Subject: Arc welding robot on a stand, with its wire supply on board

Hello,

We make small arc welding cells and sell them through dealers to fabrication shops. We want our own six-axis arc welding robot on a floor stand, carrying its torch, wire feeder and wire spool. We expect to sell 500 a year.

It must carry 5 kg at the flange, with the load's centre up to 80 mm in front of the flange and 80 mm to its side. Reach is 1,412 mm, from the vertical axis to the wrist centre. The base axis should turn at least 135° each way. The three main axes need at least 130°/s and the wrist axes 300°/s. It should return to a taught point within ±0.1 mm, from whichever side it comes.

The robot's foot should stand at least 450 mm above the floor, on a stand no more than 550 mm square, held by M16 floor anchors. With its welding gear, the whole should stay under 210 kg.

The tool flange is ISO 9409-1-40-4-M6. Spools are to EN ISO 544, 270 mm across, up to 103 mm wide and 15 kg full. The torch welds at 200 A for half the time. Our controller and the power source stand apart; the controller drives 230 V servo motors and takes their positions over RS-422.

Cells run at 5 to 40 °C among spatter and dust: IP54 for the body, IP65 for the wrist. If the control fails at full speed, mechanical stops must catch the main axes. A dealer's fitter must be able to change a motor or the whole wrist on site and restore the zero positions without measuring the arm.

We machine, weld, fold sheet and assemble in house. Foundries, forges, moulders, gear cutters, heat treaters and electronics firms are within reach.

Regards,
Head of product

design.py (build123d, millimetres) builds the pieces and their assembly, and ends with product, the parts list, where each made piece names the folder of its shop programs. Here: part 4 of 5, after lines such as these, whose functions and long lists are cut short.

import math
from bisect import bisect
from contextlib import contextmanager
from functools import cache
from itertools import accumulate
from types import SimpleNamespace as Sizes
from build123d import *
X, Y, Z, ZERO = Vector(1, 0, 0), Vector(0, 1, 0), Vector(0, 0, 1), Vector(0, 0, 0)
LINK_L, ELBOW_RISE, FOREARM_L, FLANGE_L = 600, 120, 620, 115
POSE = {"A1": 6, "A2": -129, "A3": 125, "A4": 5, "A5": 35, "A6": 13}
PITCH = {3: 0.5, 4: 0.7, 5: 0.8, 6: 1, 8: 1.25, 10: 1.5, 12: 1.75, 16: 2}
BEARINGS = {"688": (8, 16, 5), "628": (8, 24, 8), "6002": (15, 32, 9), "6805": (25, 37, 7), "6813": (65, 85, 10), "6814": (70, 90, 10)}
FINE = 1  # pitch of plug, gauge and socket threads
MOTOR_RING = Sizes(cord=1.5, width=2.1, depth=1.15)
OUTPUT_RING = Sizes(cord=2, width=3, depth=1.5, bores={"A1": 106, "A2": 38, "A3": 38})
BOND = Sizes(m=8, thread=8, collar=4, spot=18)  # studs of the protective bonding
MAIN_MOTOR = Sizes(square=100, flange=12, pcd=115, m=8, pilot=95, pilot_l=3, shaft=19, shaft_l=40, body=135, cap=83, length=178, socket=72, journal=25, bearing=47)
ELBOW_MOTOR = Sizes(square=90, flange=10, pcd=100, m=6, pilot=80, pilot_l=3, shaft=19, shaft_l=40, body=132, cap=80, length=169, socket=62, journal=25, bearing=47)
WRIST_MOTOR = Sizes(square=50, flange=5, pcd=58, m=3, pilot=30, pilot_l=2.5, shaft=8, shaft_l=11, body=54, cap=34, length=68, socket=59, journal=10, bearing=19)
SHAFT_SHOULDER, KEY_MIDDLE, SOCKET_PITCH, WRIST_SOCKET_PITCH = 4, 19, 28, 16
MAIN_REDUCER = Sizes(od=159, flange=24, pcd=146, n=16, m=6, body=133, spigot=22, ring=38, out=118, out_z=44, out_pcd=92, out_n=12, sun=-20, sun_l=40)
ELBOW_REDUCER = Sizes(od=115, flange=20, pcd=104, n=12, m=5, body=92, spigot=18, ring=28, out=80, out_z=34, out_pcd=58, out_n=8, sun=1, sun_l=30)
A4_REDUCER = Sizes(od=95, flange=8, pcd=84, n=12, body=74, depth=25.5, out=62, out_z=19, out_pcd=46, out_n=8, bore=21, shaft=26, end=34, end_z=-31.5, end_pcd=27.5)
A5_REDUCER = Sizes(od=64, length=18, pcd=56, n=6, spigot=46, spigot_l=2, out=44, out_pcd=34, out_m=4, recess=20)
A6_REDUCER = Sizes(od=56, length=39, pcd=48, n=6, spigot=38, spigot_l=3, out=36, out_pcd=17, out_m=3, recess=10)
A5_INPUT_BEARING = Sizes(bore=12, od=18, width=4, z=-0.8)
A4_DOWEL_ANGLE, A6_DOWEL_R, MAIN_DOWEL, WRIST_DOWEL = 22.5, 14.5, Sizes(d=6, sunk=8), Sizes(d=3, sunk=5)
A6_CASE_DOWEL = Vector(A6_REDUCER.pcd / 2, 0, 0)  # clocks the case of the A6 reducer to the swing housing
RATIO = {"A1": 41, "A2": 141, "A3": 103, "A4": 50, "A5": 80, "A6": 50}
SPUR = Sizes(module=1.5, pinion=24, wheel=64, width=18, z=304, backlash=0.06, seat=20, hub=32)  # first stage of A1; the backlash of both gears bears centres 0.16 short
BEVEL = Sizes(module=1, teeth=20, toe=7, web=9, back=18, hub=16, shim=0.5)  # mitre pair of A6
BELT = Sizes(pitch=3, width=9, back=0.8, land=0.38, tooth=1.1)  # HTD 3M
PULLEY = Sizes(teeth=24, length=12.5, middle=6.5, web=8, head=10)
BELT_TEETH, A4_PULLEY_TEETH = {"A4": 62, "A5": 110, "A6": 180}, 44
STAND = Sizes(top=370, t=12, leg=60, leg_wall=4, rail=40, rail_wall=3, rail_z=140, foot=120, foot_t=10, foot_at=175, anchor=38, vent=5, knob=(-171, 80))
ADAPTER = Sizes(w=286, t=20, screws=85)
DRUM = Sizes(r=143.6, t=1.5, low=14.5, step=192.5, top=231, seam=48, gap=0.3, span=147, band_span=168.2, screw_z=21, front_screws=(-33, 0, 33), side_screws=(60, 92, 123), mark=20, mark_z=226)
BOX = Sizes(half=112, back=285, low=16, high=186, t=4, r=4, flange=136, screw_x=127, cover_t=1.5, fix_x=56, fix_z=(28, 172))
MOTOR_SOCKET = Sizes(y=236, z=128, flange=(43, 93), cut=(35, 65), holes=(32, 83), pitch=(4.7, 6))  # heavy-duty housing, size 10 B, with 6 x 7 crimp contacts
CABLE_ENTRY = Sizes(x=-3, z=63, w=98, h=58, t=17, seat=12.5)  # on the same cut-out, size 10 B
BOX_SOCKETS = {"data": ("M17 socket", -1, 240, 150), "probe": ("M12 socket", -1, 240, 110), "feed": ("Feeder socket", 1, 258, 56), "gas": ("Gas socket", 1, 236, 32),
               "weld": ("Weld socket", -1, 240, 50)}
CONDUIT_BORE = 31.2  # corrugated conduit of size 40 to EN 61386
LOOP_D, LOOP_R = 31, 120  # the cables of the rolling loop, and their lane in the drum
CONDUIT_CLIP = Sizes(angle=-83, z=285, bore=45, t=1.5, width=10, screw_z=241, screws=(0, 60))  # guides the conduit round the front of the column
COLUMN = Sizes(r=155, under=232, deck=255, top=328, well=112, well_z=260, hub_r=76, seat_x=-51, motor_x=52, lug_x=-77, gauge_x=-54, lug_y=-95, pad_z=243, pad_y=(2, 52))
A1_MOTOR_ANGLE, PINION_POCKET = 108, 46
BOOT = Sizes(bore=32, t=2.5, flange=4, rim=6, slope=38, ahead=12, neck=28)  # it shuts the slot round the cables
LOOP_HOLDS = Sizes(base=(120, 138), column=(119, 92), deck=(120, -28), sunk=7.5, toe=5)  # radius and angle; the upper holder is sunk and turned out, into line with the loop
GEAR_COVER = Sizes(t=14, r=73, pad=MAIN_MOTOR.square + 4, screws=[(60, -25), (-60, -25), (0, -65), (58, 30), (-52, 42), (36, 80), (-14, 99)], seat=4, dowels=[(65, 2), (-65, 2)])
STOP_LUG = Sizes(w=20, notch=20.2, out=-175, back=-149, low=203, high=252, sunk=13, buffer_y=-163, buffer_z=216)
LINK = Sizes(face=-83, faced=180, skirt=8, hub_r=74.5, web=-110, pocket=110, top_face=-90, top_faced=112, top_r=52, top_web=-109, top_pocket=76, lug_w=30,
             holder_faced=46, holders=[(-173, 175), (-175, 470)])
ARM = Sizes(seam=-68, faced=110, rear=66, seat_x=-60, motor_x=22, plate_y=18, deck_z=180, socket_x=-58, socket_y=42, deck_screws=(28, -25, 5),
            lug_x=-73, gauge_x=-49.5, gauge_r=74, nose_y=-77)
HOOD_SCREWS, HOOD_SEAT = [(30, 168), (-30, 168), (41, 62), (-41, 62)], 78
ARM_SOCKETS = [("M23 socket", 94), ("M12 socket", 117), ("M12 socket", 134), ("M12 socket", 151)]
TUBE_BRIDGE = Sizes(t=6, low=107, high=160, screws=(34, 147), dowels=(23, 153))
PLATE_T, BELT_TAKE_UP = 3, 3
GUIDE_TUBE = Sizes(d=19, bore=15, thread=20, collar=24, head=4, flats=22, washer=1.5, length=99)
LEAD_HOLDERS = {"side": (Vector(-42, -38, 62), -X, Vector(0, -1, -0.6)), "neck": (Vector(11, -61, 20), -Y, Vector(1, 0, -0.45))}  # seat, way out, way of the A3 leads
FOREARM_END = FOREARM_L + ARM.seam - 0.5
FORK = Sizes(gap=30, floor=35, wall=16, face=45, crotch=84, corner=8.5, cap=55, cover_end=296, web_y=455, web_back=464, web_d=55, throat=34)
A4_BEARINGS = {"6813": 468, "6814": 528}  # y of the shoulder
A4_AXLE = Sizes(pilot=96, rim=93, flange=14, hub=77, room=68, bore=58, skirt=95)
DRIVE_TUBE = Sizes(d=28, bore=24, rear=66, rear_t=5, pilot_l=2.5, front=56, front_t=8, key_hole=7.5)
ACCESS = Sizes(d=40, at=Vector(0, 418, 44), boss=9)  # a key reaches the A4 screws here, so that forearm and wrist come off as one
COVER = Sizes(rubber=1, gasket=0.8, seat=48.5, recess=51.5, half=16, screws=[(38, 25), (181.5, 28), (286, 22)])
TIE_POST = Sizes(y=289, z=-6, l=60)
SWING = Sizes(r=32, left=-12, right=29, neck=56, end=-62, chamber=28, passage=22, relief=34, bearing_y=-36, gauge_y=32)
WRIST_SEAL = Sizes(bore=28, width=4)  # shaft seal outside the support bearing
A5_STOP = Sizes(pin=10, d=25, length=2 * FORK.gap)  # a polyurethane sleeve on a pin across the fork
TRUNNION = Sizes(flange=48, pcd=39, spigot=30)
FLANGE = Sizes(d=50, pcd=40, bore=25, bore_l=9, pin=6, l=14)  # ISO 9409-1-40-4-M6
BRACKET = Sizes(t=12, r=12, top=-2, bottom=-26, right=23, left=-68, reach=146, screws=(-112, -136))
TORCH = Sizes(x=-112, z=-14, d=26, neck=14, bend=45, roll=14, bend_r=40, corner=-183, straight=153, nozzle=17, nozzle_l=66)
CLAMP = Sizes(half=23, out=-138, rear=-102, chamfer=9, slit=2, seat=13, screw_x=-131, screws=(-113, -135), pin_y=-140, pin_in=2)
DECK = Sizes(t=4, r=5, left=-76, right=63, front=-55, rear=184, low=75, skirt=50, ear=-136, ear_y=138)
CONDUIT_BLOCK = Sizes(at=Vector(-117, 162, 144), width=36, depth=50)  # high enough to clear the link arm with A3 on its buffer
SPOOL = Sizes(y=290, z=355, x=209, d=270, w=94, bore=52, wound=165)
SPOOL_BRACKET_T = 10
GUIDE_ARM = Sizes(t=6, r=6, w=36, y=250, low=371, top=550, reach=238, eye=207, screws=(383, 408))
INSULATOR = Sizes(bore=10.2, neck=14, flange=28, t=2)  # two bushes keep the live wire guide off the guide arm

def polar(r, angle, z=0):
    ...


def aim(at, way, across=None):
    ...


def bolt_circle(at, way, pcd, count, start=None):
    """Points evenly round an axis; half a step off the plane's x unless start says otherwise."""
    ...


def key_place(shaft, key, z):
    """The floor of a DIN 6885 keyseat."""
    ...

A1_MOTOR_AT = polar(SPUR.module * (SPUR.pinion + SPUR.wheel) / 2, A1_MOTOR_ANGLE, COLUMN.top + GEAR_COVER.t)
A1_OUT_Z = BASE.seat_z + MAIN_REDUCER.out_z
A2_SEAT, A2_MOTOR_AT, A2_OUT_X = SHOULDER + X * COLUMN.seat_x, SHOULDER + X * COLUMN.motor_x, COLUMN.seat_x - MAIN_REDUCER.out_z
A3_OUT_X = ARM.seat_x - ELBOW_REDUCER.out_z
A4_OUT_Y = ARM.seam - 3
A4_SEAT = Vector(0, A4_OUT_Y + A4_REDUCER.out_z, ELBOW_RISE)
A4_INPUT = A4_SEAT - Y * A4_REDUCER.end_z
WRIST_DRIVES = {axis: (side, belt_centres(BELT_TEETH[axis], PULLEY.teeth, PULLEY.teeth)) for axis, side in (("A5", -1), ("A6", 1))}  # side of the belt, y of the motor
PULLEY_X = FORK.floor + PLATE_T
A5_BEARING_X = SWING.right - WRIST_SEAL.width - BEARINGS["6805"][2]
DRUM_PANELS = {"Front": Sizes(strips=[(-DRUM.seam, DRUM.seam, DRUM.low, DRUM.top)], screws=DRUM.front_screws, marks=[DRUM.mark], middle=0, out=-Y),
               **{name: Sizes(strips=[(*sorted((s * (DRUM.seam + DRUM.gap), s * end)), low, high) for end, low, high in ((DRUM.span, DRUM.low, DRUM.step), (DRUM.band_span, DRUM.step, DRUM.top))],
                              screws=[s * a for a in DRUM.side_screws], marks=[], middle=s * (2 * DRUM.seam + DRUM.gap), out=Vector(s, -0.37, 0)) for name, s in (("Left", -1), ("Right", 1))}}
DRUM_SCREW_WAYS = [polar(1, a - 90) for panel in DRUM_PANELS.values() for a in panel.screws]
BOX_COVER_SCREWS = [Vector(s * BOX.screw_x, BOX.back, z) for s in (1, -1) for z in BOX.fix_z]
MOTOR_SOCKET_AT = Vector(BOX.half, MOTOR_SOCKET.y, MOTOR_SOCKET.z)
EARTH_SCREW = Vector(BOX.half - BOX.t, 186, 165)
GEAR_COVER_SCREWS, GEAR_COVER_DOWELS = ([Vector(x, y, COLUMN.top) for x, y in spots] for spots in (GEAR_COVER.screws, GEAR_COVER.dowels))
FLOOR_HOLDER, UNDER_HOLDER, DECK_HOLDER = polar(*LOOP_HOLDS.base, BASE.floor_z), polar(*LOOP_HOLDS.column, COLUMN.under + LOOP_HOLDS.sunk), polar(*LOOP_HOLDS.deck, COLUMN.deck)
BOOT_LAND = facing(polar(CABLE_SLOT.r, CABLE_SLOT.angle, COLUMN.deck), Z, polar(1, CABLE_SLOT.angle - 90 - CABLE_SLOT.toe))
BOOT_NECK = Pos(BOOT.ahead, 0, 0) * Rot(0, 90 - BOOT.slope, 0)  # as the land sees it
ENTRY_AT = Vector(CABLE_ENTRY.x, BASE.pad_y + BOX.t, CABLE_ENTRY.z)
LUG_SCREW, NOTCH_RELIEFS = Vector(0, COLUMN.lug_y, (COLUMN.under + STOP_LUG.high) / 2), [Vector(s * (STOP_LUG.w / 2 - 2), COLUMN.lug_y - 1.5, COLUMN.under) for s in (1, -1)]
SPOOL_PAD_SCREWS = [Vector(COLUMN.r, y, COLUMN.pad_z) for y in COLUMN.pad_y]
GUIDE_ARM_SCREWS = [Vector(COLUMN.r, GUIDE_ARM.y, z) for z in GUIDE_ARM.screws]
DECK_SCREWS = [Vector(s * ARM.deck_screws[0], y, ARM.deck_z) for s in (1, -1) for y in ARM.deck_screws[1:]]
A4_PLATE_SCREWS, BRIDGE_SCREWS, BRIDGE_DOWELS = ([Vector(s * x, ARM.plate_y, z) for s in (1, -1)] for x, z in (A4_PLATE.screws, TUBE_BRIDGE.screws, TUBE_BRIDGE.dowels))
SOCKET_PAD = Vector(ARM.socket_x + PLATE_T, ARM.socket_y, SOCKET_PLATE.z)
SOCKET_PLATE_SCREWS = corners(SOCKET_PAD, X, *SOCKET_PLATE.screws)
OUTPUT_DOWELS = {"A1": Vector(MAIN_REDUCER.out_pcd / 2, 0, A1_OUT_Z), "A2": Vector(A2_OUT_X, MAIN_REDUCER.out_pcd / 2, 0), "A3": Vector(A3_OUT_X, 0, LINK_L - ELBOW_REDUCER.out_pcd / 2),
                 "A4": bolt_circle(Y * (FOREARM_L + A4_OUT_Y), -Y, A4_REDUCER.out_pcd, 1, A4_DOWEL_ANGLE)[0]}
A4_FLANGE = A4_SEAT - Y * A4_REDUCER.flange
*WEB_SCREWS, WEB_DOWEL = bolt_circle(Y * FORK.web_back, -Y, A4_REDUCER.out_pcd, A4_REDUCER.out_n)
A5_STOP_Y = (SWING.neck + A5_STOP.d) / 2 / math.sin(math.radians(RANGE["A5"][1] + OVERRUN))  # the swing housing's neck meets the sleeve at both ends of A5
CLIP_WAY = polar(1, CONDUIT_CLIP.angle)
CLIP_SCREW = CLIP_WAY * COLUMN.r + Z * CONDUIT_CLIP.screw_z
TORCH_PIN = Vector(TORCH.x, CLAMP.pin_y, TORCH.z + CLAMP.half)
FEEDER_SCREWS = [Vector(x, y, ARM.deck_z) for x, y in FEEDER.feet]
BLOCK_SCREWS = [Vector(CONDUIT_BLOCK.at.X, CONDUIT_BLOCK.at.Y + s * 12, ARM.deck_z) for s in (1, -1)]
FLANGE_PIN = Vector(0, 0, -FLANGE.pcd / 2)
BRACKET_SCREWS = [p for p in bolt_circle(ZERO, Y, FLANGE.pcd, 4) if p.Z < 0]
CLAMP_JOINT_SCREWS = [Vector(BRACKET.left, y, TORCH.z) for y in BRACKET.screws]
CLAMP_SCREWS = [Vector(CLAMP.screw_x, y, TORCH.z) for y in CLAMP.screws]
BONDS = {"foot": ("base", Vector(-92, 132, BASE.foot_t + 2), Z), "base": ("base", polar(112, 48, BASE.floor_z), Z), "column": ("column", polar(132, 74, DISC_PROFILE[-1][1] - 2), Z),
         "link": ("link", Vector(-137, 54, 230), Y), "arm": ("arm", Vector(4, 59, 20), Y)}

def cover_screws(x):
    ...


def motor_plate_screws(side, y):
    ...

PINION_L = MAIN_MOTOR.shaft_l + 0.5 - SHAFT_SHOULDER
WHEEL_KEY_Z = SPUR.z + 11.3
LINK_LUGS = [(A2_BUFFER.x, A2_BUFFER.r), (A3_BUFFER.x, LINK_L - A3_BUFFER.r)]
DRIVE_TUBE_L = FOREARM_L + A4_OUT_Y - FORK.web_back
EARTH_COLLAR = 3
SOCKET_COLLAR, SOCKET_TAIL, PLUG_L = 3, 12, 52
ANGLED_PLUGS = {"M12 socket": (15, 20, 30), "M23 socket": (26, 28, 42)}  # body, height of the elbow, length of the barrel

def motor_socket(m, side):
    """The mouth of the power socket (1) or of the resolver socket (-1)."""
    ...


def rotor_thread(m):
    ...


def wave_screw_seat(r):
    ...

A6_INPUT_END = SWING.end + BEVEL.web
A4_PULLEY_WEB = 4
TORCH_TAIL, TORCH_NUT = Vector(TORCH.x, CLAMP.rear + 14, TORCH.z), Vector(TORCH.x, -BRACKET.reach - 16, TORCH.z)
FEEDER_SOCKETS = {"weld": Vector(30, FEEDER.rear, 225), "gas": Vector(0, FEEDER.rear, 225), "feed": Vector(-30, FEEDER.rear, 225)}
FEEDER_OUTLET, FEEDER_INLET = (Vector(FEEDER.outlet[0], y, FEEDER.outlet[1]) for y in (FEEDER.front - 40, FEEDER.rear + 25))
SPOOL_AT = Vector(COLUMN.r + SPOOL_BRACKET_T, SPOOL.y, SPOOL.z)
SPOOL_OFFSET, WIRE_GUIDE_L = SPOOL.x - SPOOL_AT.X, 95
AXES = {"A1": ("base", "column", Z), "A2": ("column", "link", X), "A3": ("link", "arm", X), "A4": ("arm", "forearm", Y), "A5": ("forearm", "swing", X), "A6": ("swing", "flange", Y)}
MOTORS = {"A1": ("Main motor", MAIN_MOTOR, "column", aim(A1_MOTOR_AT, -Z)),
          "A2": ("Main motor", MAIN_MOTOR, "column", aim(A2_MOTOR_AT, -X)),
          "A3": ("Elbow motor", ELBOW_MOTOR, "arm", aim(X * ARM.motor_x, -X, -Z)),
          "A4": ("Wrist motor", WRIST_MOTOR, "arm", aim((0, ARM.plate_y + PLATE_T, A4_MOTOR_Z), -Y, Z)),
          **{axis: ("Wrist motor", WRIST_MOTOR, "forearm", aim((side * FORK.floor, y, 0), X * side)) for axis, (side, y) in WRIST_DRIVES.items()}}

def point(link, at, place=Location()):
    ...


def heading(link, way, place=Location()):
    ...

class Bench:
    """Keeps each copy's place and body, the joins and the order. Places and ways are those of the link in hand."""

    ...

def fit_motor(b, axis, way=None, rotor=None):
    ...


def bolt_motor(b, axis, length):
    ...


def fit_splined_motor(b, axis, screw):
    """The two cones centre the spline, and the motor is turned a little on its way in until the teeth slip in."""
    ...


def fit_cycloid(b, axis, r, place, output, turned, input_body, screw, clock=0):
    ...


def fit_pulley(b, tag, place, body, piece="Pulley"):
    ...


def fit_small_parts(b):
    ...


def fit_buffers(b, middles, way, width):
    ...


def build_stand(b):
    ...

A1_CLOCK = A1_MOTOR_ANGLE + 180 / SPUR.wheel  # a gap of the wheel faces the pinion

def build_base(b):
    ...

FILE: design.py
def build_column(b):
    b.link = "column"
    b.dowel(MAIN_DOWEL, OUTPUT_DOWELS["A1"], Z, b.tag["A1 reducer"][1])
    with b.group("column", Z, 80):
        column = b.one("Rotating column")
        b.o_ring(Z * A1_OUT_Z, -Z, OUTPUT_RING.bores["A1"], OUTPUT_RING)
        b.holder("under", "Loop holder", UNDER_HOLDER, -Z, polar(1, LOOP_HOLDS.column[1] - 90 - LOOP_HOLDS.toe))
    b.screws(8, 35, bolt_circle(ZERO, Z, MAIN_REDUCER.out_pcd, MAIN_REDUCER.out_n), Z, COLUMN.well_z)
    clock = Rot(0, 0, A1_CLOCK)
    with b.group("centre shaft", Z, 170):
        shaft = b.one("Centre shaft", place=clock, body="A1 input")
        b.one("Wheel key", polar(1, A1_CLOCK), 8, clock * Location(key_place(SPUR.seat, "Wheel key", WHEEL_KEY_Z)), "A1 input")
        b.join(b.one("A1 wheel", Z, 36, clock * Pos(0, 0, SPUR.z), "A1 input"), shaft, "press")
        b.one("Shim", Z, 12, Pos(0, 0, COLUMN.top - 1), "A1 input")  # picked from a set to leave 0.1 of end play, and drawn at its nominal size
        inner, _ = b.bearing("6002", Z * COLUMN.top, Z, 12, "A1 input", "column")
    b.join(b.many("Dowel 6x20", [p - Z * 9 for p in GEAR_COVER_DOWELS], Z, 12), column, "press")
    b.join(inner, shaft, "press")
    b.one("Gear cover", Z, 20)  # on a film of flange sealant, which is no piece
    b.screws(6, 16, GEAR_COVER_SCREWS, Z, GEAR_COVER.seat)
    inward = polar(-1, A1_MOTOR_ANGLE)
    rotor = aim(A1_MOTOR_AT, -Z, inward)
    b.o_ring(A1_MOTOR_AT, Z, MAIN_MOTOR.pilot, MOTOR_RING)
    with b.group("A1 motor", Z, 60):
        fit_motor(b, "A1", rotor=rotor)
        b.one("Motor key", inward, 8, rotor * Location(key_place(MAIN_MOTOR.shaft, "Motor key", KEY_MIDDLE)), "A1 rotor")
        b.one("A1 pinion", -Z, 40, rotor * Pos(0, 0, SHAFT_SHOULDER), "A1 rotor")
        b.one("Shaft washer", -Z, 5, rotor * Pos(0, 0, SHAFT_SHOULDER + PINION_L), "A1 rotor")
        b.screws(6, 16, [A1_MOTOR_AT], -Z, SHAFT_SHOULDER + PINION_L + 3, body="A1 rotor")
    bolt_motor(b, "A1", 25)
    b.join(b.one("Cable boot", Z, 15, Location(BOOT_LAND) * BOOT_NECK), column, "press")
    b.holder("deck", "Conduit holder", DECK_HOLDER, Z, polar(1, LOOP_HOLDS.deck[1] - 72))
    b.one("Conduit clip", CLIP_WAY, 10, aim(CLIP_SCREW, CLIP_WAY, Z))
    b.screws(4, 10, [CLIP_SCREW], CLIP_WAY, CONDUIT_CLIP.t, "Button screw")
    fit_small_parts(b)
    fit_cycloid(b, "A2", MAIN_REDUCER, aim(A2_SEAT, -X), "link", -90 - POSE["A2"], "A2 rotor", 35)
    fit_splined_motor(b, "A2", 25)


def build_link(b):
    b.link = "link"
    b.dowel(MAIN_DOWEL, OUTPUT_DOWELS["A2"], -X, b.tag["A2 reducer"][1])
    with b.group("link arm", -X, 50):
        b.one("Link arm")
        for axis, at in (("A2", X * A2_OUT_X), ("A3", X * A3_OUT_X + Z * LINK_L)):
            b.o_ring(at, X, OUTPUT_RING.bores[axis], OUTPUT_RING)
    b.screws(8, 25, bolt_circle(X * LINK.web, X, MAIN_REDUCER.out_pcd, MAIN_REDUCER.out_n), -X)
    fit_buffers(b, [Vector(x, 0, z) for x, z in LINK_LUGS], Y, LINK.lug_w)
    fit_small_parts(b)
    for tag, (x, z), slant in zip(("low", "high"), LINK.holders, (-0.6, 0)):
        b.holder(tag, "Conduit holder", Vector(x, 0, z), -X, Z + Y * slant)


def build_arm(b):
    b.link = "arm"
    with b.group("arm", X, 60):
        b.one("Arm housing")
        fit_cycloid(b, "A3", ELBOW_REDUCER, aim(X * ARM.seat_x, -X, -Z), "link", POSE["A3"] - 90, "A3 rotor", 30)
        fit_small_parts(b)
        b.link = "link"
        b.dowel(MAIN_DOWEL, OUTPUT_DOWELS["A3"], -X, b.tag["A3 reducer"][1])
    b.link = "link"
    b.screws(8, 25, bolt_circle((LINK.top_web, 0, LINK_L), X, ELBOW_REDUCER.out_pcd, ELBOW_REDUCER.out_n), -X)
    b.link = "arm"
    fit_splined_motor(b, "A3", 20)
    for tag, place in LEAD_HOLDERS.items():
        b.holder(tag, "Lead holder", *place)
    # A4
    r, place, rear = A4_REDUCER, aim(A4_SEAT, -Y), Vector(0, ARM.plate_y + TUBE_BRIDGE.t, ELBOW_RISE)
    with b.group("A4 reducer", -Y, 70):
        b.tag["A4 reducer"] = b.put(None, 0, ("A4 reducer input", place, "A4 input"), ("A4 reducer output", place * Rot(0, 0, -POSE["A4"]), "forearm"), ("A4 reducer case", place))[:2]
        b.link, output = "forearm", Y * (FOREARM_L + A4_OUT_Y)
        b.dowel(WRIST_DOWEL, OUTPUT_DOWELS["A4"], -Y, b.tag["A4 reducer"][1])
        b.many("Drive tube", [output], -Y, 20)
        b.screws(4, 10, bolt_circle(output, Y, r.out_pcd, r.out_n, 0), -Y, DRIVE_TUBE.rear_t, travel=DRIVE_TUBE_L + 10)
    b.many("A4 axle", [A4_FLANGE], -Y, 105)
    b.screws(3, 30, bolt_circle(A4_FLANGE, Y, r.pcd, r.n, 0), -Y, A4_AXLE.flange)
    b.tag["A4 driven"] = b.one("A4 pulley", Y, 95, aim(A4_INPUT, Y), "A4 input")
    b.screws(3, 8, bolt_circle(A4_INPUT, Y, r.end_pcd, 6, 0), Y, A4_PULLEY_WEB, body="A4 input")
    b.one("A4 belt", Y, 65, aim((0, ARM.plate_y - PULLEY.middle, ELBOW_RISE), Y, -Z))
    with b.group("A4 motor", Y, 70):
        b.one("A4 motor plate", place=aim(Y * (ARM.plate_y + PLATE_T), -Y))
        fit_motor(b, "A4", Y)
        bolt_motor(b, "A4", 8)
        fit_pulley(b, "A4 driver", MOTORS["A4"][3] * Pos(0, 0, PLATE_T), "A4 rotor")
    b.screws(6, 12, A4_PLATE_SCREWS, Y, PLATE_T)  # the belt is tensioned in the slots, with both runs in view over the motor
    b.dowel(MAIN_DOWEL, BRIDGE_DOWELS, Y, "Arm housing-1")
    with b.group("guide tube", Y, 145):
        b.one("Tube bridge", place=aim(Y * rear.Y, -Y))
        b.one("Sealing ring", Y, 10, aim(rear, Y))
        tube = b.one("Guide tube", Y, 110, aim(rear, -Y))
    b.screws(6, 16, BRIDGE_SCREWS, Y, TUBE_BRIDGE.t)
    b.join(b.one("Grommet", Y, 14, aim(rear + Y * (GUIDE_TUBE.washer + GUIDE_TUBE.head), -Y)), tube, "press")


def fit_socket_plate(b):
    """The wrist harness is made and tested on this plate. Its plugs pass the window and the guide tube, and it is drawn back to change the A4 belt."""
    link, b.link = b.link, "arm"
    sockets = [(kind, aim((ARM.socket_x, ARM.socket_y, z), -X)) for kind, z in ARM_SOCKETS]
    with b.group("socket plate", -X, 20):  # on a film of flange sealant, which is no piece
        b.one("Socket plate", place=aim(SOCKET_PAD - X * PLATE_T, X))
        b.tag["arm sockets"] = b.put(-X, 15, *sockets)
    b.screws(3, 10, SOCKET_PLATE_SCREWS, -X, PLATE_T)
    b.tag["arm plugs"] = b.put(-X, 18, *[(kind.replace("socket", "angled plug"), place) for kind, place in sockets])
    b.link = link


def build_wrist(b):
    b.link = "forearm"
    b.dowel(WRIST_DOWEL, WEB_DOWEL, -Y, "Drive tube-1")
    with b.group("forearm", -Y, 100):
        forearm = b.one("Forearm")
        b.join([b.bearing(size, Y * y, Y, FOREARM_END + 5 - y, "arm", "forearm")[1] for size, y in A4_BEARINGS.items()], forearm, "press")
    b.screws(4, 16, WEB_SCREWS, -Y, FORK.web_back - FORK.web_y, travel=520)  # on a long driver, through the empty forearm
    b.join(b.one("Fork cap", -Y, 120, aim(Y * FORK.crotch, Y)), forearm, "press")
    b.join(b.one("Access cap", Z, 15, aim(ACCESS.at, -Z)), forearm, "press")
    b.one("A5 buffer", Z, 60, aim((-A5_STOP.length / 2, A5_STOP_Y, 0), X))
    b.join(b.one("Dowel 10x70", X, 85, aim((-FORK.floor, A5_STOP_Y, 0), X)), forearm, "press")
    fit_small_parts(b)
    with b.group("swing housing", -Y, 80):
        b.link = "swing"
        swing, end, left = b.one("Swing housing"), aim(Y * SWING.end, -Y), aim(X * SWING.left, -X)
        b.dowel(WRIST_DOWEL, Y * SWING.end + A6_CASE_DOWEL, -Y, swing)
        gap = Rot(0, 0, 180 / BEVEL.teeth)  # a gap of the wheel faces the pinion
        with b.group("A6 reducer", -Y, 60):
            b.tag["A6 reducer"] = b.put(None, 0, ("A6 reducer input", end * gap, "A6 input"), ("A6 reducer output", end * Rot(0, 0, -POSE["A6"]), "flange"), ("A6 reducer case", end))[:2]
            b.many("Bearing sleeve", [end.position], Y, 60)
            inner, _ = b.bearing("628", Y * (SWING.bearing_y - BEARINGS["628"][2]), Y, 40, "A6 input", "swing")
            b.many("Spacer sleeve", [Y * SWING.bearing_y], Y, 30, "A6 input")
            b.many("Gear shim", [Y * -BEVEL.back], Y, 12, "A6 input")  # both shims of the bevel pair are picked to set its mesh
            b.tag["bevel wheel"] = b.one("Bevel gear", Y, 12, aim(ZERO, -Y) * gap, "A6 input")
            b.screws(3, 8, [Y * -BEVEL.toe], Y, 0, "Button screw", "A6 input")
        b.join(inner, b.tag["A6 reducer"][0], "press")
        b.screws(3, 40, bolt_circle(end.position, Y, A6_REDUCER.pcd, A6_REDUCER.n), -Y, wave_screw_seat(A6_REDUCER))
        b.tag["A5 reducer"] = b.put(-X, 22, ("A5 reducer input", left, "A5 input"), ("A5 reducer output", left * Rot(0, 0, POSE["A5"]), "forearm"), ("A5 reducer case", left),
                                    ("A5 reducer bearing", left * Pos(0, 0, A5_INPUT_BEARING.z)))[::2]
        b.screws(3, 20, bolt_circle(left.position, X, A5_REDUCER.pcd, A5_REDUCER.n), -X, wave_screw_seat(A5_REDUCER))
        _, outer = b.bearing("6805", X * A5_BEARING_X, X, 14, "forearm", "swing")
        b.join([outer, *b.many("Wrist seal", [X * (SWING.right - WRIST_SEAL.width)], X, 6)], swing, "press")
        fit_small_parts(b)
    bush, left = b.one("Centring bush", -X, 22, aim(X * -FORK.floor, X)), Rot(POSE["A5"], 0, 0) * aim(ZERO, -X)
    b.screws(4, 10, bolt_circle(X * -FORK.floor, X, A5_REDUCER.out_pcd, 6, 0), -X)
    with b.group("A5 shaft", -X, 45):
        shaft = b.one("Cross shaft", place=left, body="A5 input")
        inner, _ = b.bearing("688", X * (BEARINGS["688"][2] - FORK.floor), -X, 18, "A5 input", "forearm")
    b.join(inner, shaft, "press")
    b.join(forearm, bush, "press")
    b.screws(3, 8, [X * -BEVEL.toe], X, 0, "Button screw", "A5 input", 65)
    cross = Rot(POSE["A5"], 0, 0) * aim(ZERO, X, -Y)
    with b.group("trunnion", X, 45):
        shaft, between = b.one("Cross shaft", place=cross, body="A6 cross shaft"), X * (BEVEL.back + BEARINGS["688"][2])
        first, _ = b.bearing("688", between, -X, 16, "A6 cross shaft", "forearm")
        b.many("Bearing spacer", [between], X, 25, "A6 cross shaft")
        b.one("Trunnion", X, 30, aim(ZERO, X))
        second, _ = b.bearing("688", X * (PULLEY_X - BEARINGS["688"][2]), X, 15, "A6 cross shaft", "forearm")
        b.join([first, second], shaft, "press")
        b.many("Gear shim", [X * BEVEL.back], -X, 12, "A6 cross shaft")
        b.tag["bevel pinion"] = b.one("Bevel gear", -X, 12, cross, "A6 cross shaft")
        b.screws(3, 8, [X * BEVEL.toe], -X, 0, "Button screw", "A6 cross shaft")
    b.screws(3, 8, bolt_circle(X * PULLEY_X, X, TRUNNION.pcd, 4, 0), X)
    b.join(b.one("Tie post", X, 62, aim((FORK.face - 1, TIE_POST.y, TIE_POST.z), -X)), forearm, "press")
    fit_socket_plate(b)
    driven = {"A5": (left, "A5 input"), "A6": (cross, "A6 cross shaft")}
    for axis, (side, y) in WRIST_DRIVES.items():
        place, out = MOTORS[axis][3], X * side
        with b.group(f"{axis} motor", out, 85):
            b.one("Wrist motor plate", place=place)
            fit_motor(b, axis, -out)
            bolt_motor(b, axis, 8)
            fit_pulley(b, f"{axis} driver", place * Pos(0, 0, PLATE_T), f"{axis} rotor")
        b.one(f"{axis} belt", out, 15, aim(out * (PULLEY_X + PULLEY.middle), out))
        fit_pulley(b, f"{axis} driven", driven[axis][0] * Pos(0, 0, PULLEY_X), driven[axis][1], "Driven pulley")
        b.screws(4, 10, motor_plate_screws(side, y), out, PLATE_T)
    b.link = "flange"
    b.dowel(WRIST_DOWEL, Vector(A6_DOWEL_R, FLANGE.l, 0), -Y, b.tag["A6 reducer"][1])
    flange = b.one("Tool flange", -Y, 10, aim(ZERO, -Y))
    b.screws(3, 10, bolt_circle(Y * FLANGE.bore_l, Y, A6_REDUCER.out_pcd, 6, 0), -Y)
    b.join(b.many("Dowel 6x16", [FLANGE_PIN + Y * 6], -Y, 8), flange, "press")


def build_welding_gear(b):
    b.link = "flange"
    b.one("Torch bracket", -Y, 15)
    b.screws(6, 16, BRACKET_SCREWS, -Y, BRACKET.t - 6)
    clamp = b.one("Torch clamp", -X, 10)
    b.screws(6, 25, CLAMP_JOINT_SCREWS, X, BRACKET.t)
    b.join(b.many("Dowel 3x10", [TORCH_PIN - Z * (CLAMP.half - TORCH.d / 2 + CLAMP.pin_in)], Z, 15), clamp, "press")
    b.join(b.put(-Y, 70, *[(piece, Location()) for piece in ("Torch body", "Torch nut", "Torch neck", "Contact tip", "Gas nozzle")])[0], clamp, "clamp")
    b.screws(4, 25, CLAMP_SCREWS, Z, CLAMP.seat)
    b.link = "arm"
    b.one("Feeder deck", Z, 110)
    b.screws(6, 16, DECK_SCREWS, Z, DECK.t)
    b.one("Conduit block", -Z, 10)
    b.screws(6, 16, BLOCK_SCREWS, Z, DECK.t)
    b.one("Wire feeder", Z, 20)
    for screws, side in ((FEEDER_SCREWS[:2], -X), (FEEDER_SCREWS[2:], Y)):
        b.screws(6, 16, screws, -Z)
        b.round_corner(side, 150)
    b.link = "column"
    hub, eye = aim(SPOOL_AT + X * SPOOL_OFFSET, X), Pos(GUIDE_ARM.eye, GUIDE_ARM.y, GUIDE_ARM.top + INSULATOR.t)
    b.one("Spool bracket", X, 10)
    b.screws(10, 25, SPOOL_PAD_SCREWS, X, SPOOL_BRACKET_T)
    b.one("Guide arm", -X, 10)
    b.screws(6, 16, GUIDE_ARM_SCREWS, -X, GUIDE_ARM.t)
    b.many("Insulating bush", [eye.position - Z * INSULATOR.t], Z, 8)
    b.many("Insulating bush", [eye.position - Z * (INSULATOR.t + GUIDE_ARM.t)], -Z, 8)
    b.one("Wire guide", Z, 32, eye)
    b.many("Lock nut", [eye.position - Z * (GUIDE_ARM.t + 2 * INSULATOR.t)], -Z, 30)
    b.one("Guide boot", Z, 16, eye)
    b.put(X, 10, ("Spool spindle", aim(SPOOL_AT, X)), ("Spool hub", hub, "spool"))
    b.screws(12, 25, [SPOOL_AT], -X, SPOOL_BRACKET_T)
    b.put(X, 110, ("Wire spool", hub, "spool"), ("Welding wire", hub * Pos(0, 0, 4), "spool"))
    b.one("Hub nut", X, 15, hub * Pos(0, 0, SPOOL.w), "spool")


def close_covers(b):
    b.link = "forearm"
    for side, place in ((1, Location()), (-1, Rot(0, 180, 0))):
        b.one("Cover gasket", X * side, 12, place * aim(X * FORK.face, X))
        b.one("Belt cover", X * side, 12, place)
        b.screws(4, 10, cover_screws(side * COVER.seat), X * side, 0, "Button screw")
    b.link = "arm"
    b.one("Arm hood", Y, 30)  # on a film of flange sealant, which is no piece
    b.screws(4, 20, [Vector(x, HOOD_SEAT, z) for x, z in HOOD_SCREWS], Y)
    b.link = "base"
    with b.group("box cover", Y, 140):
        cover = b.one("Box cover")
        b.join(b.put(-Y, 135, *[("Box gasket", aim(Z * z - way * BOX.cover_t, way) * Rot(0, 0, 90 - 90 * way.Z)) for z, way in ((BOX.low, Z), (BOX.high, -Z))]), cover, "glue")
    b.screws(4, 6, BOX_COVER_SCREWS, Y, BOX.cover_t, "Button screw")
    for name, panel in DRUM_PANELS.items():
        with b.group(f"{name.lower()} drum cover", panel.out, 200):
            cover = b.one(f"{name} drum cover")
            linings = {"Glide liner": panel.middle, "Brush strip" if name == "Front" else "Long brush strip": sum(panel.strips[-1][:2]) / 2}
            b.join([b.one(piece, polar(-1, middle - 90), 60, Rot(0, 0, middle)) for piece, middle in linings.items()], cover, "glue")
    for way in DRUM_SCREW_WAYS:
        b.screws(6, 10, [Z * DRUM.screw_z], way, DRUM.r + DRUM.t, "Button screw")
    b.many("Earth knob", [Vector(*STAND.knob, -ADAPTER.t)], Z, 15)
    b.link = "column"
    b.one("Stop lug", -Y, 65)
    b.screws(8, 80, [Vector(0, STOP_LUG.out + STOP_LUG.sunk, LUG_SCREW.Z)], -Y)
    fit_buffers(b, [Vector(0, STOP_LUG.buffer_y, STOP_LUG.buffer_z)], X, STOP_LUG.w)


def assembled():
    b = Bench()
    for stage in (build_stand, build_base, build_column, build_link, build_arm, build_wrist, build_welding_gear, close_covers):
        stage(b)
    return b


# ================================================================ Wiring
# The controller stands apart and holds the six drive stages, the brake outputs and the two-channel stop circuit, which cuts the drives and closes the brakes.
# Each stage limits its motor's current, and trips on the winding's temperature sensor.
# Supplies, all by the sockets of the connector box:
#   X30, motor socket: three phases of up to 230 V from each drive stage (A1, A2 7 A; A3 4.5 A; A4 to A6 1 A), earth, and 24 V for each brake (0.5 A; wrist 0.3 A)
#   X31, data socket: 24 V, 0.2 A and two RS-422 pairs for the resolver board, which excites and reads the six resolvers and winding sensors on J1 to J6
#   X32, probe socket: the zeroing probe's two contacts, to J8
#   from the welding power source, which also stands apart: the weld current, shielding gas, and 24 V, 3 A for the feeder's motor and gas valve
# The weld current goes by the cable set to the feeder and by the torch's hose to the contact tip, insulated from the robot all the way. It returns from the table.
# The welding wire is live back to its spool: spool, hub, conduit and feeder case are plastic, and the brass wire guide stands in two insulating bushes.
# Fuses are in the controller and the power source. Each motor has its earth core, the connector box its earth stud, and a 10 mm2 conductor bonds base, column, link arm and arm housing.
# Every screen is clamped all round in the cable entry, on bare steel of the earthed box, and has its drain wire on a contact at both ends: those of the resolvers on pin 9,
# through the M12 sockets to J1 to J6, which the board's screws join to the box; those of the motor cables on the middle row of X30, and in the plugs on an earth contact.
POWER_CORES = [("U", "black"), ("V", "brown"), ("W", "grey"), ("PE", "green-yellow"), ("BRAKE+", "red"), ("BRAKE-", "blue")]
FEEDBACK_CORES = [("EXC_P{bridge}", "white"), ("EXC_N{bridge}", "brown"), ("SIN_P{n}", "green"), ("SIN_N{n}", "yellow"), ("COS_P{n}", "grey"), ("COS_N{n}", "pink"), ("TEMP{n}", "blue"), ("GND", "red")]
FEEDER_CORES = [("FEED+", "red", 3), ("FEED-", "blue", 3), ("VALVE+", "brown", 0.3), ("VALVE-", "black", 0.3), ("TACHO+", "white", 0.02), ("TACHO-", "grey", 0.02)]
DATA_CORES = [("+24V", "red"), ("GND", "blue"), ("TX_P", "white"), ("TX_N", "brown"), ("RX_P", "green"), ("RX_N", "yellow")]
PROBE_CORES = [("+5V", "brown"), ("PROBE_A", "white"), ("GND", "blue"), ("PROBE_B", "black")]
PHASE_AMPS = {"A1": 7, "A2": 7, "A3": 4.5, "A4": 1, "A5": 1, "A6": 1}
WELD_AMPS, WELD_CONTACT = 140, {"amps": 300, "mm2": 50}  # as a steady current: 200 A with the arc burning half the time
MAIN_AXES, WRIST_AXES = ("A1", "A2", "A3"), ("A4", "A5", "A6")
# angle and height along the rolling loop in the drum; its cables are greased and only slackly tied, with no sleeve, so that each bends by itself
A1_LOOP = [(165, 51), (208, 46), (251, 46), (295, 48), (324, 70), (335, 130), (324, 190), (295, 212), (251, 214), (208, 214), (165, 212), (125, 207)]
# kind and diameter; thin cables bend best, so the brakes of A1 to A3 have a fine pair and each wrist motor a cable of its own
MOTOR_CABLES = {"A1": ("4x1+2x0.25", 7.8), "A2": ("4x1+2x0.25", 7.8), "A3": ("4x0.75+2x0.25", 7.3), **{axis: ("6x0.25", 6.1) for axis in WRIST_AXES}}
# free length between two ends or holds
CUT = {**{f"box>X30 {axis}": length for axis, length in zip(MOTORS, (162, 165, 170, 178, 182, 190))}, "box>weld in": 152,
       **{f"box>J{n}": length for n, length in enumerate((180, 245, 255, 275, 245, 210), 1)}, "box>gas in": 150, "box>feed in": 158,
       "box>floor": 130, "floor>under": 1050, "under>column": 211, "column>deck": 52, "deck>low": 595, "low>high": 304, "high>block": 540,
       "column>A1 power": 350, "column>A2 power": 215, "column>A1 resolver": 245, "column>A2 resolver": 225,
       "floor>base bond": 180, "column>column bond": 190, "low>link bond": 150, "block>arm bond": 245,
       "block>side": 255, "side>neck": 102, "neck>A3 power": 170, "neck>A3 resolver": 190,
       "block>wrist power": 130, "block>A4 resolver": 130, "block>A5 resolver": 130, "block>A6 resolver": 125, "block>gas out": 290, "block>feed out": 255, "block>weld out": 330,
       "power>hood": 60, "A4 feedback>hood": 49, "A5 feedback>hood": 49, "A6 feedback>hood": 60, "hood>A4 power": 38, "hood>A4 resolver": 35, "hood>tube": 35, "tube>bay": 375,
       "bay>A5 power": 165, "bay>A5 resolver": 165, "bay>A6 power": 38, "bay>A6 resolver": 47, "X30 earth>stud": 110, "data>J7": 90, "probe>J8": 95}


def power_cores(axis, first=0):
    amps = lambda net: 0 if net == "PE" else (0.5 if axis in MAIN_AXES else 0.3) if "BRAKE" in net else PHASE_AMPS[axis]
    return [[net if net == "PE" else f"{axis} {net}", str(first + k), str(k), colour, amps(net)] for k, (net, colour) in enumerate(POWER_CORES, 1)]


def feedback_cores(axis):
    n = int(axis[1])
    return [[net.format(n=n, bridge=(n + 1) // 2), str(k), str(k), colour, 0.02] for k, (net, colour) in enumerate(FEEDBACK_CORES, 1)]


def drain(first, second, net="SCREEN"):
    return [[net, str(first), str(second), "clear 0.14 mm2", 0]]


def run(*stations, **words):
    """Ends, holds and the points between them, with the cut length after each end or hold."""
    names, via = [s for s in stations if isinstance(s, str)], []
    for s in stations:
        via.append(s)
        if s in names[:-1]:
            via.append(CUT.get(f"{s}>{names[names.index(s) + 1]}", 0))
    return {"via": via, **words}


def end(on, by, link, at, out, place=Location(), row=None, **words):
    return {"on": on, "by": by, "at": point(link, at, place), "out": heading(link, out, place), **({"row": heading(link, row, place)} if row is not None else {}), **words}


def breakout(link, at, along):
    return {"at": point(link, at), "along": heading(link, along)}


def path(link, *spots):
    return [point(link, p) for p in spots]


def numbered(link, pins):
    return {str(k): point(link, p) for k, p in enumerate(pins, 1)}


def box_end(b, name, by, **words):
    _, wall, y, z = BOX_SOCKETS[name]
    return end(b.tag[f"{name} socket"], by, "base", (wall * (BOX.half - SOCKET_TAIL), y, z), X * -wall, **words)

def cable_set(b):
    ends, cables = {}, []
    ends["weld in"], ends["weld out"] = box_end(b, "weld", "screw", **WELD_CONTACT), end("Wire feeder-1", "screw", "arm", FEEDER_SOCKETS["weld"] + Y * 10, Y, **WELD_CONTACT)
    contact = lambda row, k: MOTOR_SOCKET_AT + Vector(-8, (k - 2.5) * MOTOR_SOCKET.pitch[0], row * MOTOR_SOCKET.pitch[1])
    for n, (axis, row) in enumerate(zip(MOTORS, (-3, -2, -1, 1, 2, 3))):  # a row of crimp contacts for each motor, with earth between its phases and its brake
        pins = [contact(row, k) for k in range(6)] + [contact(0, n)]
        ends[f"X30 {axis}"] = end("Motor socket-1", "ferrule", "base", contact(row, 2.5), -X, row=Y, pins=numbered("base", pins))
    for axis in MAIN_AXES:
        _, m, link, place = MOTORS[axis]
        for name, by, side, plug in zip(("power", "resolver"), ("M17 7", "M17 9"), (1, -1), b.tag[f"{axis} plugs"]):
            ends[f"{axis} {name}"] = end(b.tag[f"{axis} motor"], by, link, motor_socket(m, side) + Z * PLUG_L, Z, place, drawn=plug, keyed="numbered sleeves")
    for name, (kind, z), socket, plug in zip(["wrist power"] + [f"{axis} resolver" for axis in WRIST_AXES], ARM_SOCKETS, b.tag["arm sockets"], b.tag["arm plugs"]):
        _, elbow, barrel = ANGLED_PLUGS[kind]
        ends[name] = end(socket, "M23 19" if "power" in name else "M12 12", "arm", (ARM.socket_x - elbow, ARM.socket_y + barrel, z), Y, drawn=plug, keyed="numbered sleeves")
    for axis, (kind, d) in MOTOR_CABLES.items():
        if axis in MAIN_AXES:
            to, cores = f"{axis} power", [[net, a, z, colour + " 0.25 mm2" * ("BRAKE" in net), amps] for net, a, z, colour, amps in power_cores(axis)] + drain(7, 7)
        else:
            first = 6 * WRIST_AXES.index(axis)
            to, cores = "wrist power", [[net, z, a, colour, amps] for net, a, z, colour, amps in power_cores(axis, first)] + drain(7, first + 4, "SCREEN>PE")
        ends[f"J{axis[1]}"] = {"board": "Resolver board-1", "ref": f"J{axis[1]}", "keyed": "numbered sleeves"}
        cables += [{"kind": f"{kind} screened robot cable 600 V", "d": d, "from": f"X30 {axis}", "to": to, "cores": cores},
                   {"kind": "4x2x0.14 screened robot cable", "d": 5.4, "from": f"J{axis[1]}", "to": f"{axis} resolver", "cores": feedback_cores(axis) + drain(9, 9)}]
    for name, at_box, at_feeder in (("gas", "fitting", "fitting"), ("feed", "solder", "M17 6")):
        ends[f"{name} in"], ends[f"{name} out"] = box_end(b, name, at_box), end("Wire feeder-1", at_feeder, "arm", FEEDER_SOCKETS[name] + Y * 10, Y)
    cables += [{"kind": "PU hose 6x4", "d": 6, "from": "gas in", "to": "gas out"},
               {"kind": "6x0.34 robot cable", "from": "feed in", "to": "feed out", "cores": [[net, str(k), str(k), colour, amps] for k, (net, colour, amps) in enumerate(FEEDER_CORES, 1)]}]
    for name, out in (("base", polar(1, 150)), ("column", polar(1, -20)), ("link", Vector(-1, 0, 0.3)), ("arm", Vector(-1, 0, -0.6))):
        link, at, way = BONDS[name]
        ends[f"{name} bond"] = end(b.tag[f"{name} bond"], f"ring M{BOND.m}", link, at + way * BOND.collar, out, row=way)
    neck = Plane(Location(BOOT_LAND) * BOOT_NECK)
    holds = {name: b.tag[name] for name in ("floor", "under", "deck", "low", "high", *LEAD_HOLDERS)}
    holds |= {"block": {"by": "Conduit block-1", **breakout("arm", CONDUIT_BLOCK.at, X)}, "box": {"by": "Cable entry-1", **breakout("base", ENTRY_AT + Y * CABLE_ENTRY.t / 2, Y)},
              "column": breakout("column", (112, -5, 286), (0.08, -1, 0.06))}
    loop = path("base", *[polar(LOOP_R, angle, z) for angle, z in A1_LOOP])
    runs = [run("box", "floor", *loop, "under", cover="ties"), run("under", *path("column", neck.origin, neck.offset(BOOT.neck).origin), "column", cover="sleeve"),
            run("column", "deck", *path("column", polar(148, -60, 283), (6, -153, 282), (-70, -150, 284), (-135, -160, 305), (-178, -160, 352), (-194, -140, 425)), "low",
                *path("link", (-206, -22, 300)), "high", *path("arm", (-232, -10, -5), (-262, 55, 70), (-240, 128, 120), (-180, 160, 140)), "block", cover=f"conduit {CONDUIT_BORE}")]
    runs += [run("box", *path("base", (8, 218, 76 + 3 * k), (44, 240, 102 + 7 * k)), f"X30 {axis}") for k, axis in enumerate(MOTORS)]
    runs += [run("box", *path("base", (22, 216, 58), (60, 230, 68), (68, 220, 100)), "J1")]  # under the motor cables
    runs += [run("box", *path("base", (12 - 7 * k, 232, 70), (40 - 16 * k, 260, 95), (58 - 22 * k, 222, 116)), f"J{k + 1}") for k in range(1, 6)]
    runs += [run("box", *path("base", (40, 225, 42)), "gas in"), run("box", *path("base", (40, 240, 58)), "feed in"),
             run("box", *path("base", (-10, 215, 58), (-50, 240, 50)), "weld in")]
    for side, name in ((1, "power"), (-1, "resolver")):
        runs += [run("column", *path("column", (108, -42, 322), (88, -14 - 8 * side, 362), (58, 50 - 14 * side, 372)), f"A1 {name}"),
                 run("column", *path("column", (108, -42, 322), (76, -80, 355 + 8 * side), (82, -106, 392 + 14 * side)), f"A2 {name}"),
                 run("neck", *path("arm", (36, -70, -8), (28, -45, -48), (42, -20 - 12 * side, -64)), f"A3 {name}")]
    runs += [run("block", *path("arm", (-68, 136, 106), (-67, 75, 71), (-66, 10, 71)), "side", *path("arm", (-42, -68, 42), (-16, -75, 32)), "neck", cover="ties")]
    runs += [run("block", *path("arm", (-72, 140, (z + CONDUIT_BLOCK.at.Z) / 2)), name) for name, (_, z) in zip(["wrist power"] + [f"{axis} resolver" for axis in WRIST_AXES], ARM_SOCKETS)]
    runs += [run("block", *path("arm", (-55, 182, 128), (p.X - 10, 240, 150), (p.X, 268, 195)), f"{name} out") for name, p in FEEDER_SOCKETS.items()]
    runs += [run("floor", "base bond"), run("column", *path("column", (128, 45, 296), (108, 100, 280)), "column bond"),
             run("low", *path("link", (-205, 30, 235)), "link bond"), run("block", *path("arm", (-60, 155, 108), (-35, 128, 45), (-34, 92, 8)), "arm bond")]
    # one set with the welding leads, laid into the open holders before the drum is closed
    return {"name": "Cable set", "after": "Wire feeder-1", "ends": ends, "holds": holds, "runs": runs, "cables": cables,
            "wires": [["WELD", "weld in.1", "weld out.1", "50 mm2 silicone black", WELD_AMPS]] + [["PE", f"{a} bond.1", f"{z} bond.1", "10 mm2 flex green-yellow"] for a, z, _ in list(AXES.values())[:3]]}


def wrist_harness(b):
    """Fine motor wires and screened pairs, which twist along the forearm as A4 turns. The sockets come with them, crimped on."""
    ends, wires, pairs, runs = {}, [], [], []
    for name, (_, z), socket in zip(["power"] + [f"{axis} feedback" for axis in WRIST_AXES], ARM_SOCKETS, b.tag["arm sockets"]):
        tail = Vector(ARM.socket_x + SOCKET_TAIL, ARM.socket_y, z)
        pins = bolt_circle(tail, X, 14, 12) + bolt_circle(tail, X, 7, 6) if name == "power" else bolt_circle(tail, X, 5.5, 9)
        ends[name] = end(socket, "lead", "arm", tail, X, row=Y, pins=numbered("arm", pins))
        runs.append(run(name, "hood", cover="twisted"))
    for k, axis in enumerate(WRIST_AXES):
        _, m, link, place = MOTORS[axis]
        for name, by, side in (("power", "Micro-Fit 2x3", 1), ("resolver", "JST PHD 2x5", -1)):
            ends[f"{axis} {name}"] = end(b.tag[f"{axis} motor"], by, link, motor_socket(m, side), X, place, row=Y, after="Tool flange-1")
            z = (place * Pos(motor_socket(m, side))).position.Z
            way = path("forearm", (-8, 268, 3.5 * z), (-6, 234, 3.9 * z), (4, 198, 3.5 * z)) if axis == "A5" else []
            runs.append(run("hood" if axis == "A4" else "bay", *way, f"{axis} {name}", cover="twisted"))
        wires += [[net, f"power.{a}", f"{axis} power.{pin}", f"AWG24 PTFE 600 V {colour}", amps] for net, a, pin, colour, amps in power_cores(axis, 6 * k)]
        # the screens of a resolver's four pairs are gathered on one drain wire at each end
        pairs += [{"kind": "2x0.08 screened PTFE robot cable", "d": 1.9, "from": f"{axis} feedback", "to": f"{axis} resolver", "cores": feedback_cores(axis)[k:k + 2] + drain(9, 9) * (k == 0)}
                  for k in range(0, 8, 2)]
    holds = {"hood": breakout("arm", (-4, 58, 126), (0.2, -1, -0.2)), "tube": {"by": "Grommet-1", **breakout("arm", (0, ARM.plate_y + TUBE_BRIDGE.t + 1, ELBOW_RISE), -Y)},
             "bay": {"tie": "Tie post-1", **breakout("forearm", (0, TIE_POST.y, TIE_POST.z + 7.2), -Y)}}
    return {"name": "Wrist harness", "after": "@socket plate", "ends": ends, "holds": holds, "runs": runs + [run("hood", "tube", "bay")], "wires": wires, "cables": pairs}


def board_lead(b, name, ref, cores):
    return {"name": f"{name.capitalize()} lead", "after": b.tag["gas socket"], "ends": {name: box_end(b, name, "solder", row=Y, pitch=1.8), ref: {"board": "Resolver board-1", "ref": ref}},
            "runs": [run(name, ref, cover="twisted")], "wires": [[net, f"{name}.{k}", f"{ref}.{k}", f"AWG26 {colour}", 0.2] for k, (net, colour) in enumerate(cores, 1)]}


def earth_lead():
    ends = {"X30 earth": end("Motor socket-1", "ferrule", "base", MOTOR_SOCKET_AT + Vector(-8, 0, 29), -X), "stud": end("Earth stud-1", "ring M4", "base", EARTH_SCREW - X * EARTH_COLLAR, -Z, row=-X)}
    return {"name": "Earth lead", "after": "Motor socket-1", "ends": ends, "runs": [run("X30 earth", *path("base", (72, 215, 148), (85, 192, 130)), "stud")],
            "wires": [["PE", "X30 earth.1", "stud.1", "1.5 mm2 green-yellow"]]}


def wire_conduits():
    """The two Bowden-like conduits that the welding wire slides in."""
    # the spool's is 1850 long, for ends that come 1460 apart; its slack hangs in a loop behind the arm
    stations = lambda *rows: [[link, point(link, at), heading(link, way)] for link, at, way in rows]
    return [{"d": 8, "finish": "black plastic", "through": stations(("column", (GUIDE_ARM.eye, GUIDE_ARM.y, GUIDE_ARM.top + INSULATOR.t + WIRE_GUIDE_L), (-0.15, 0.3, 1)), ("column", (90, 465, 730), (-0.3, 1, 0.15)),
                                                                    ("arm", (-15, 900, 170), (0, 0.2, 1)), ("arm", (30, 760, 370), (0.2, -1, 0.3)), ("arm", FEEDER_INLET, -Y))},
            {"d": 20, "finish": "black rubber", "through": stations(("arm", FEEDER_OUTLET, (-0.3, -1, 0.4)), ("arm", (-70, -195, 344), (-1, -0.5, -0.2)), ("arm", (-207, -270, 222), (-0.6, -0.6, -1)),
                                                                    ("arm", (-248, -375, 122), (0, -1, -0.15)), ("arm", (-156, -553, 170), (0.5, -1, 0)), ("flange", TORCH_TAIL, -Y))}]


# ================================================================ List of pieces
ORANGE, BLACK = "#d9571e paint", "black paint"
S235, A356, AL = "mild steel S235", "aluminium A356", "aluminium 6061-T6"  # A356 is aged to T6 before it is machined, which has no step of its own
GEAR_STEEL, SHAFT_STEEL = "case-hardening steel 16MnCr5", "alloy steel 42CrMo4"
MADE = {"Stand top": (S235, BLACK), "Stand leg": (S235, BLACK), "Stand rail": (S235, BLACK), "Stand foot": (S235, BLACK), "Adapter plate": (S235, BLACK),
        "Base": ("ductile iron", BLACK), **{f"{name} drum cover": ("steel DC01", BLACK) for name in DRUM_PANELS},
        "Stop block": ("steel C45", "blackened steel"), "Connector box": ("steel DC01", BLACK), "Box cover": ("steel DC01", BLACK),
        "Resolver board": ("FR4", "green plastic"), "Rotating column": (A356, ORANGE), "Gear cover": (AL, ORANGE), "Stop lug": (SHAFT_STEEL, ORANGE),
        "A1 pinion": (GEAR_STEEL, "grey steel"), "A1 wheel": (GEAR_STEEL, "grey steel"), "Centre shaft": (SHAFT_STEEL, "bright steel"), "Input shaft": (SHAFT_STEEL, "bright steel"),
        "Link arm": (A356, ORANGE), "Arm housing": (A356, ORANGE), "Arm hood": (A356, ORANGE), "A4 motor plate": (S235, "zinc steel"), "Guide tube": ("acetal (POM)", "white plastic"),
        "Forearm": (A356, ORANGE), "Belt cover": (A356, ORANGE), "Cover gasket": ("rubber NBR", "black rubber"), "Wrist motor plate": (S235, "zinc steel"), "Swing housing": (A356, ORANGE),
        "Trunnion": (SHAFT_STEEL, "bright steel"), "Cross shaft": (SHAFT_STEEL, "bright steel"), "Centring bush": ("free-cutting steel 11SMnPb30", "bright steel"), "Tool flange": ("stainless steel 303", "bright steel"),
        "Torch bracket": (AL, "aluminium"), "Torch clamp": (AL, "aluminium"), "Feeder deck": (S235, BLACK), "Spool bracket": (S235, "zinc steel"), "Guide arm": (S235, "zinc steel"),
        "Tube bridge": (S235, "zinc steel"), "Socket plate": (S235, "zinc steel"), "Bearing sleeve": ("free-cutting steel 11SMnPb30", "bright steel"),
        "A4 axle": ("steel C45", "blackened steel"), "Drive tube": ("steel C45", "blackened steel"), "Cable boot": ("rubber CR", "black rubber")}


def threads(male, m, points, way, length, pitch=None):
    return [{"male": male, "d": m, "pitch": pitch or PITCH[m], "from": list(Vector(p)), "to": list(Vector(p) + way * length)} for p in points]


def bought(name, material, finish, grams=None, tapped=None):
    return {"bought": name, "material": material, "finish": finish, **({"grams": grams} if grams else {}), **({"threads": tapped} if tapped else {})}


def drive_pieces():
    pieces = {}
    for family, m, grams, rating in (("Main motor", MAIN_MOTOR, 6400, "1.5 kW, 4.9 N m, peak 14.7 N m"), ("Elbow motor", ELBOW_MOTOR, 4600, "1 kW, 3.2 N m, peak 9.6 N m"),
                                     ("Wrist motor", WRIST_MOTOR, 620, "100 W, 0.32 N m, peak 0.95 N m")):
        name = f"AC servo motor 230 V {rating}, 6000 rpm, flange {m.square}, with 24 V holding brake, resolver 4 V 23 mA of ratio 0.5" + ", oil-tight shaft seal" * (m is not WRIST_MOTOR)
        sockets = None if m is WRIST_MOTOR else threads(False, 17, [motor_socket(m, side) for side in (1, -1)], -Z, 10, FINE)
        pieces |= {f"{family} housing": bought(name, "aluminium", "#1c1e22 paint", round(0.3 * grams), sockets), f"{family} stator": bought(name, "electrical steel", "copper", round(0.32 * grams)),
                   f"{family} brake": bought(name, "steel", "zinc steel", round(0.14 * grams)), f"{family} resolver": bought(name, "electrical steel", "brass", round(0.03 * grams)),
                   f"{family} bearing": bought(name, "bearing steel", "bright steel", round(0.015 * grams)),
                   f"{family} rotor": bought(name, "steel", "bright steel", round(0.18 * grams), threads(False, rotor_thread(m)[0], [Z * m.shaft_l], -Z, rotor_thread(m)[1]))}
        if m is not WRIST_MOTOR:
            pieces[f"{family} seal"] = bought(name, "rubber FKM", "black rubber", 6)
    for axis, r, grams, rating in (("A1", MAIN_REDUCER, 6300, "412 N m, peak 1029 N m"), ("A2", MAIN_REDUCER, 6300, "412 N m, peak 1029 N m"), ("A3", ELBOW_REDUCER, 2800, "173 N m, peak 346 N m")):
        name = f"two-stage cycloidal reducer {r.od}, {RATIO[axis]} to 1, {rating}, with main bearings and seals"
        pieces |= {f"{axis} reducer case": bought(name, "ductile iron", ORANGE, round(0.3 * grams)), f"{axis} reducer input": bought(name, "alloy steel", "bright steel", 130),
                   f"{axis} reducer carrier": bought(name, "alloy steel", "grey steel", round(0.6 * grams), threads(False, 8, bolt_circle(Z * r.out_z, Z, r.out_pcd, r.out_n), -Z, 14)),
                   f"{axis} reducer bearing": bought(name, "bearing steel", "bright steel", round(0.035 * grams)),
                   f"{axis} reducer seal": bought(name, "rubber FKM", "black rubber", 15), f"{axis} reducer O-ring": bought(name, "rubber NBR", "black rubber", 3)}
    r, name = A4_REDUCER, "strain wave reducer with through bore and output pilot, size 20, 50 to 1, 25 N m, peak 56 N m, sealed, with crossed roller bearing for a tilting moment of 187 N m"
    pieces |= {"A4 reducer case": bought(name, "alloy steel", "grey steel", 938),
               "A4 reducer output": bought(name, "bearing steel", "bright steel", 276, threads(False, 4, bolt_circle(Z * r.out_z, Z, r.out_pcd, r.out_n, 0), -Z, 6)),
               "A4 reducer input": bought(name, "alloy steel", "bright steel", 120, threads(False, 3, bolt_circle(Z * r.end_z, Z, r.end_pcd, 6, 0), Z, 4.5))}
    for axis, r, shaft_end, rating in (("A5", A5_REDUCER, None, "flat unit 17, 80 to 1, 15 N m, peak 29 N m, wave generator on its own ball bearing"),
                                       ("A6", A6_REDUCER, threads(False, 3, [Z * A6_INPUT_END], Z, 7), "unit 14, 50 to 1, 7 N m, peak 23 N m, input shaft 8")):
        name = f"strain wave reducer, {rating}, with sealed crossed roller bearing"
        pieces |= {f"{axis} reducer case": bought(name, "alloy steel", ORANGE), f"{axis} reducer input": bought(name, "alloy steel", "bright steel", None, shaft_end),
                   f"{axis} reducer output": bought(name, "bearing steel", "bright steel", None, threads(False, r.out_m, bolt_circle(Z * r.length, Z, r.out_pcd, 6, 0), -Z, 7))}
    pieces["A5 reducer bearing"] = bought(pieces["A5 reducer case"]["bought"], "bearing steel", "bright steel")
    pieces |= {f"{axis} belt": {**bought(f"timing belt round-tooth 3 mm, 9 wide, endless, {teeth * BELT.pitch} long, {teeth} teeth", "rubber", "black rubber"), "flexible": True} for axis, teeth in BELT_TEETH.items()}
    return pieces | {"Pulley": bought("timing pulley HTD 3M, 24 teeth, 9 mm belt, D-bore 8, without hub, inner flange", "aluminium 6061", "aluminium"),
                     "Driven pulley": bought("timing pulley HTD 3M, 24 teeth, 9 mm belt, D-bore 8, without hub, outer flange", "aluminium 6061", "aluminium"),
                     "A4 pulley": bought("timing pulley HTD 3M, 44 teeth, 9 mm belt, hollow, with bolted hub", "aluminium 6061", "aluminium"),
                     "Bevel gear": bought("mitre bevel gear, module 1, 20 teeth, hardened and lapped, D-bore 8", "alloy steel", "grey steel")}
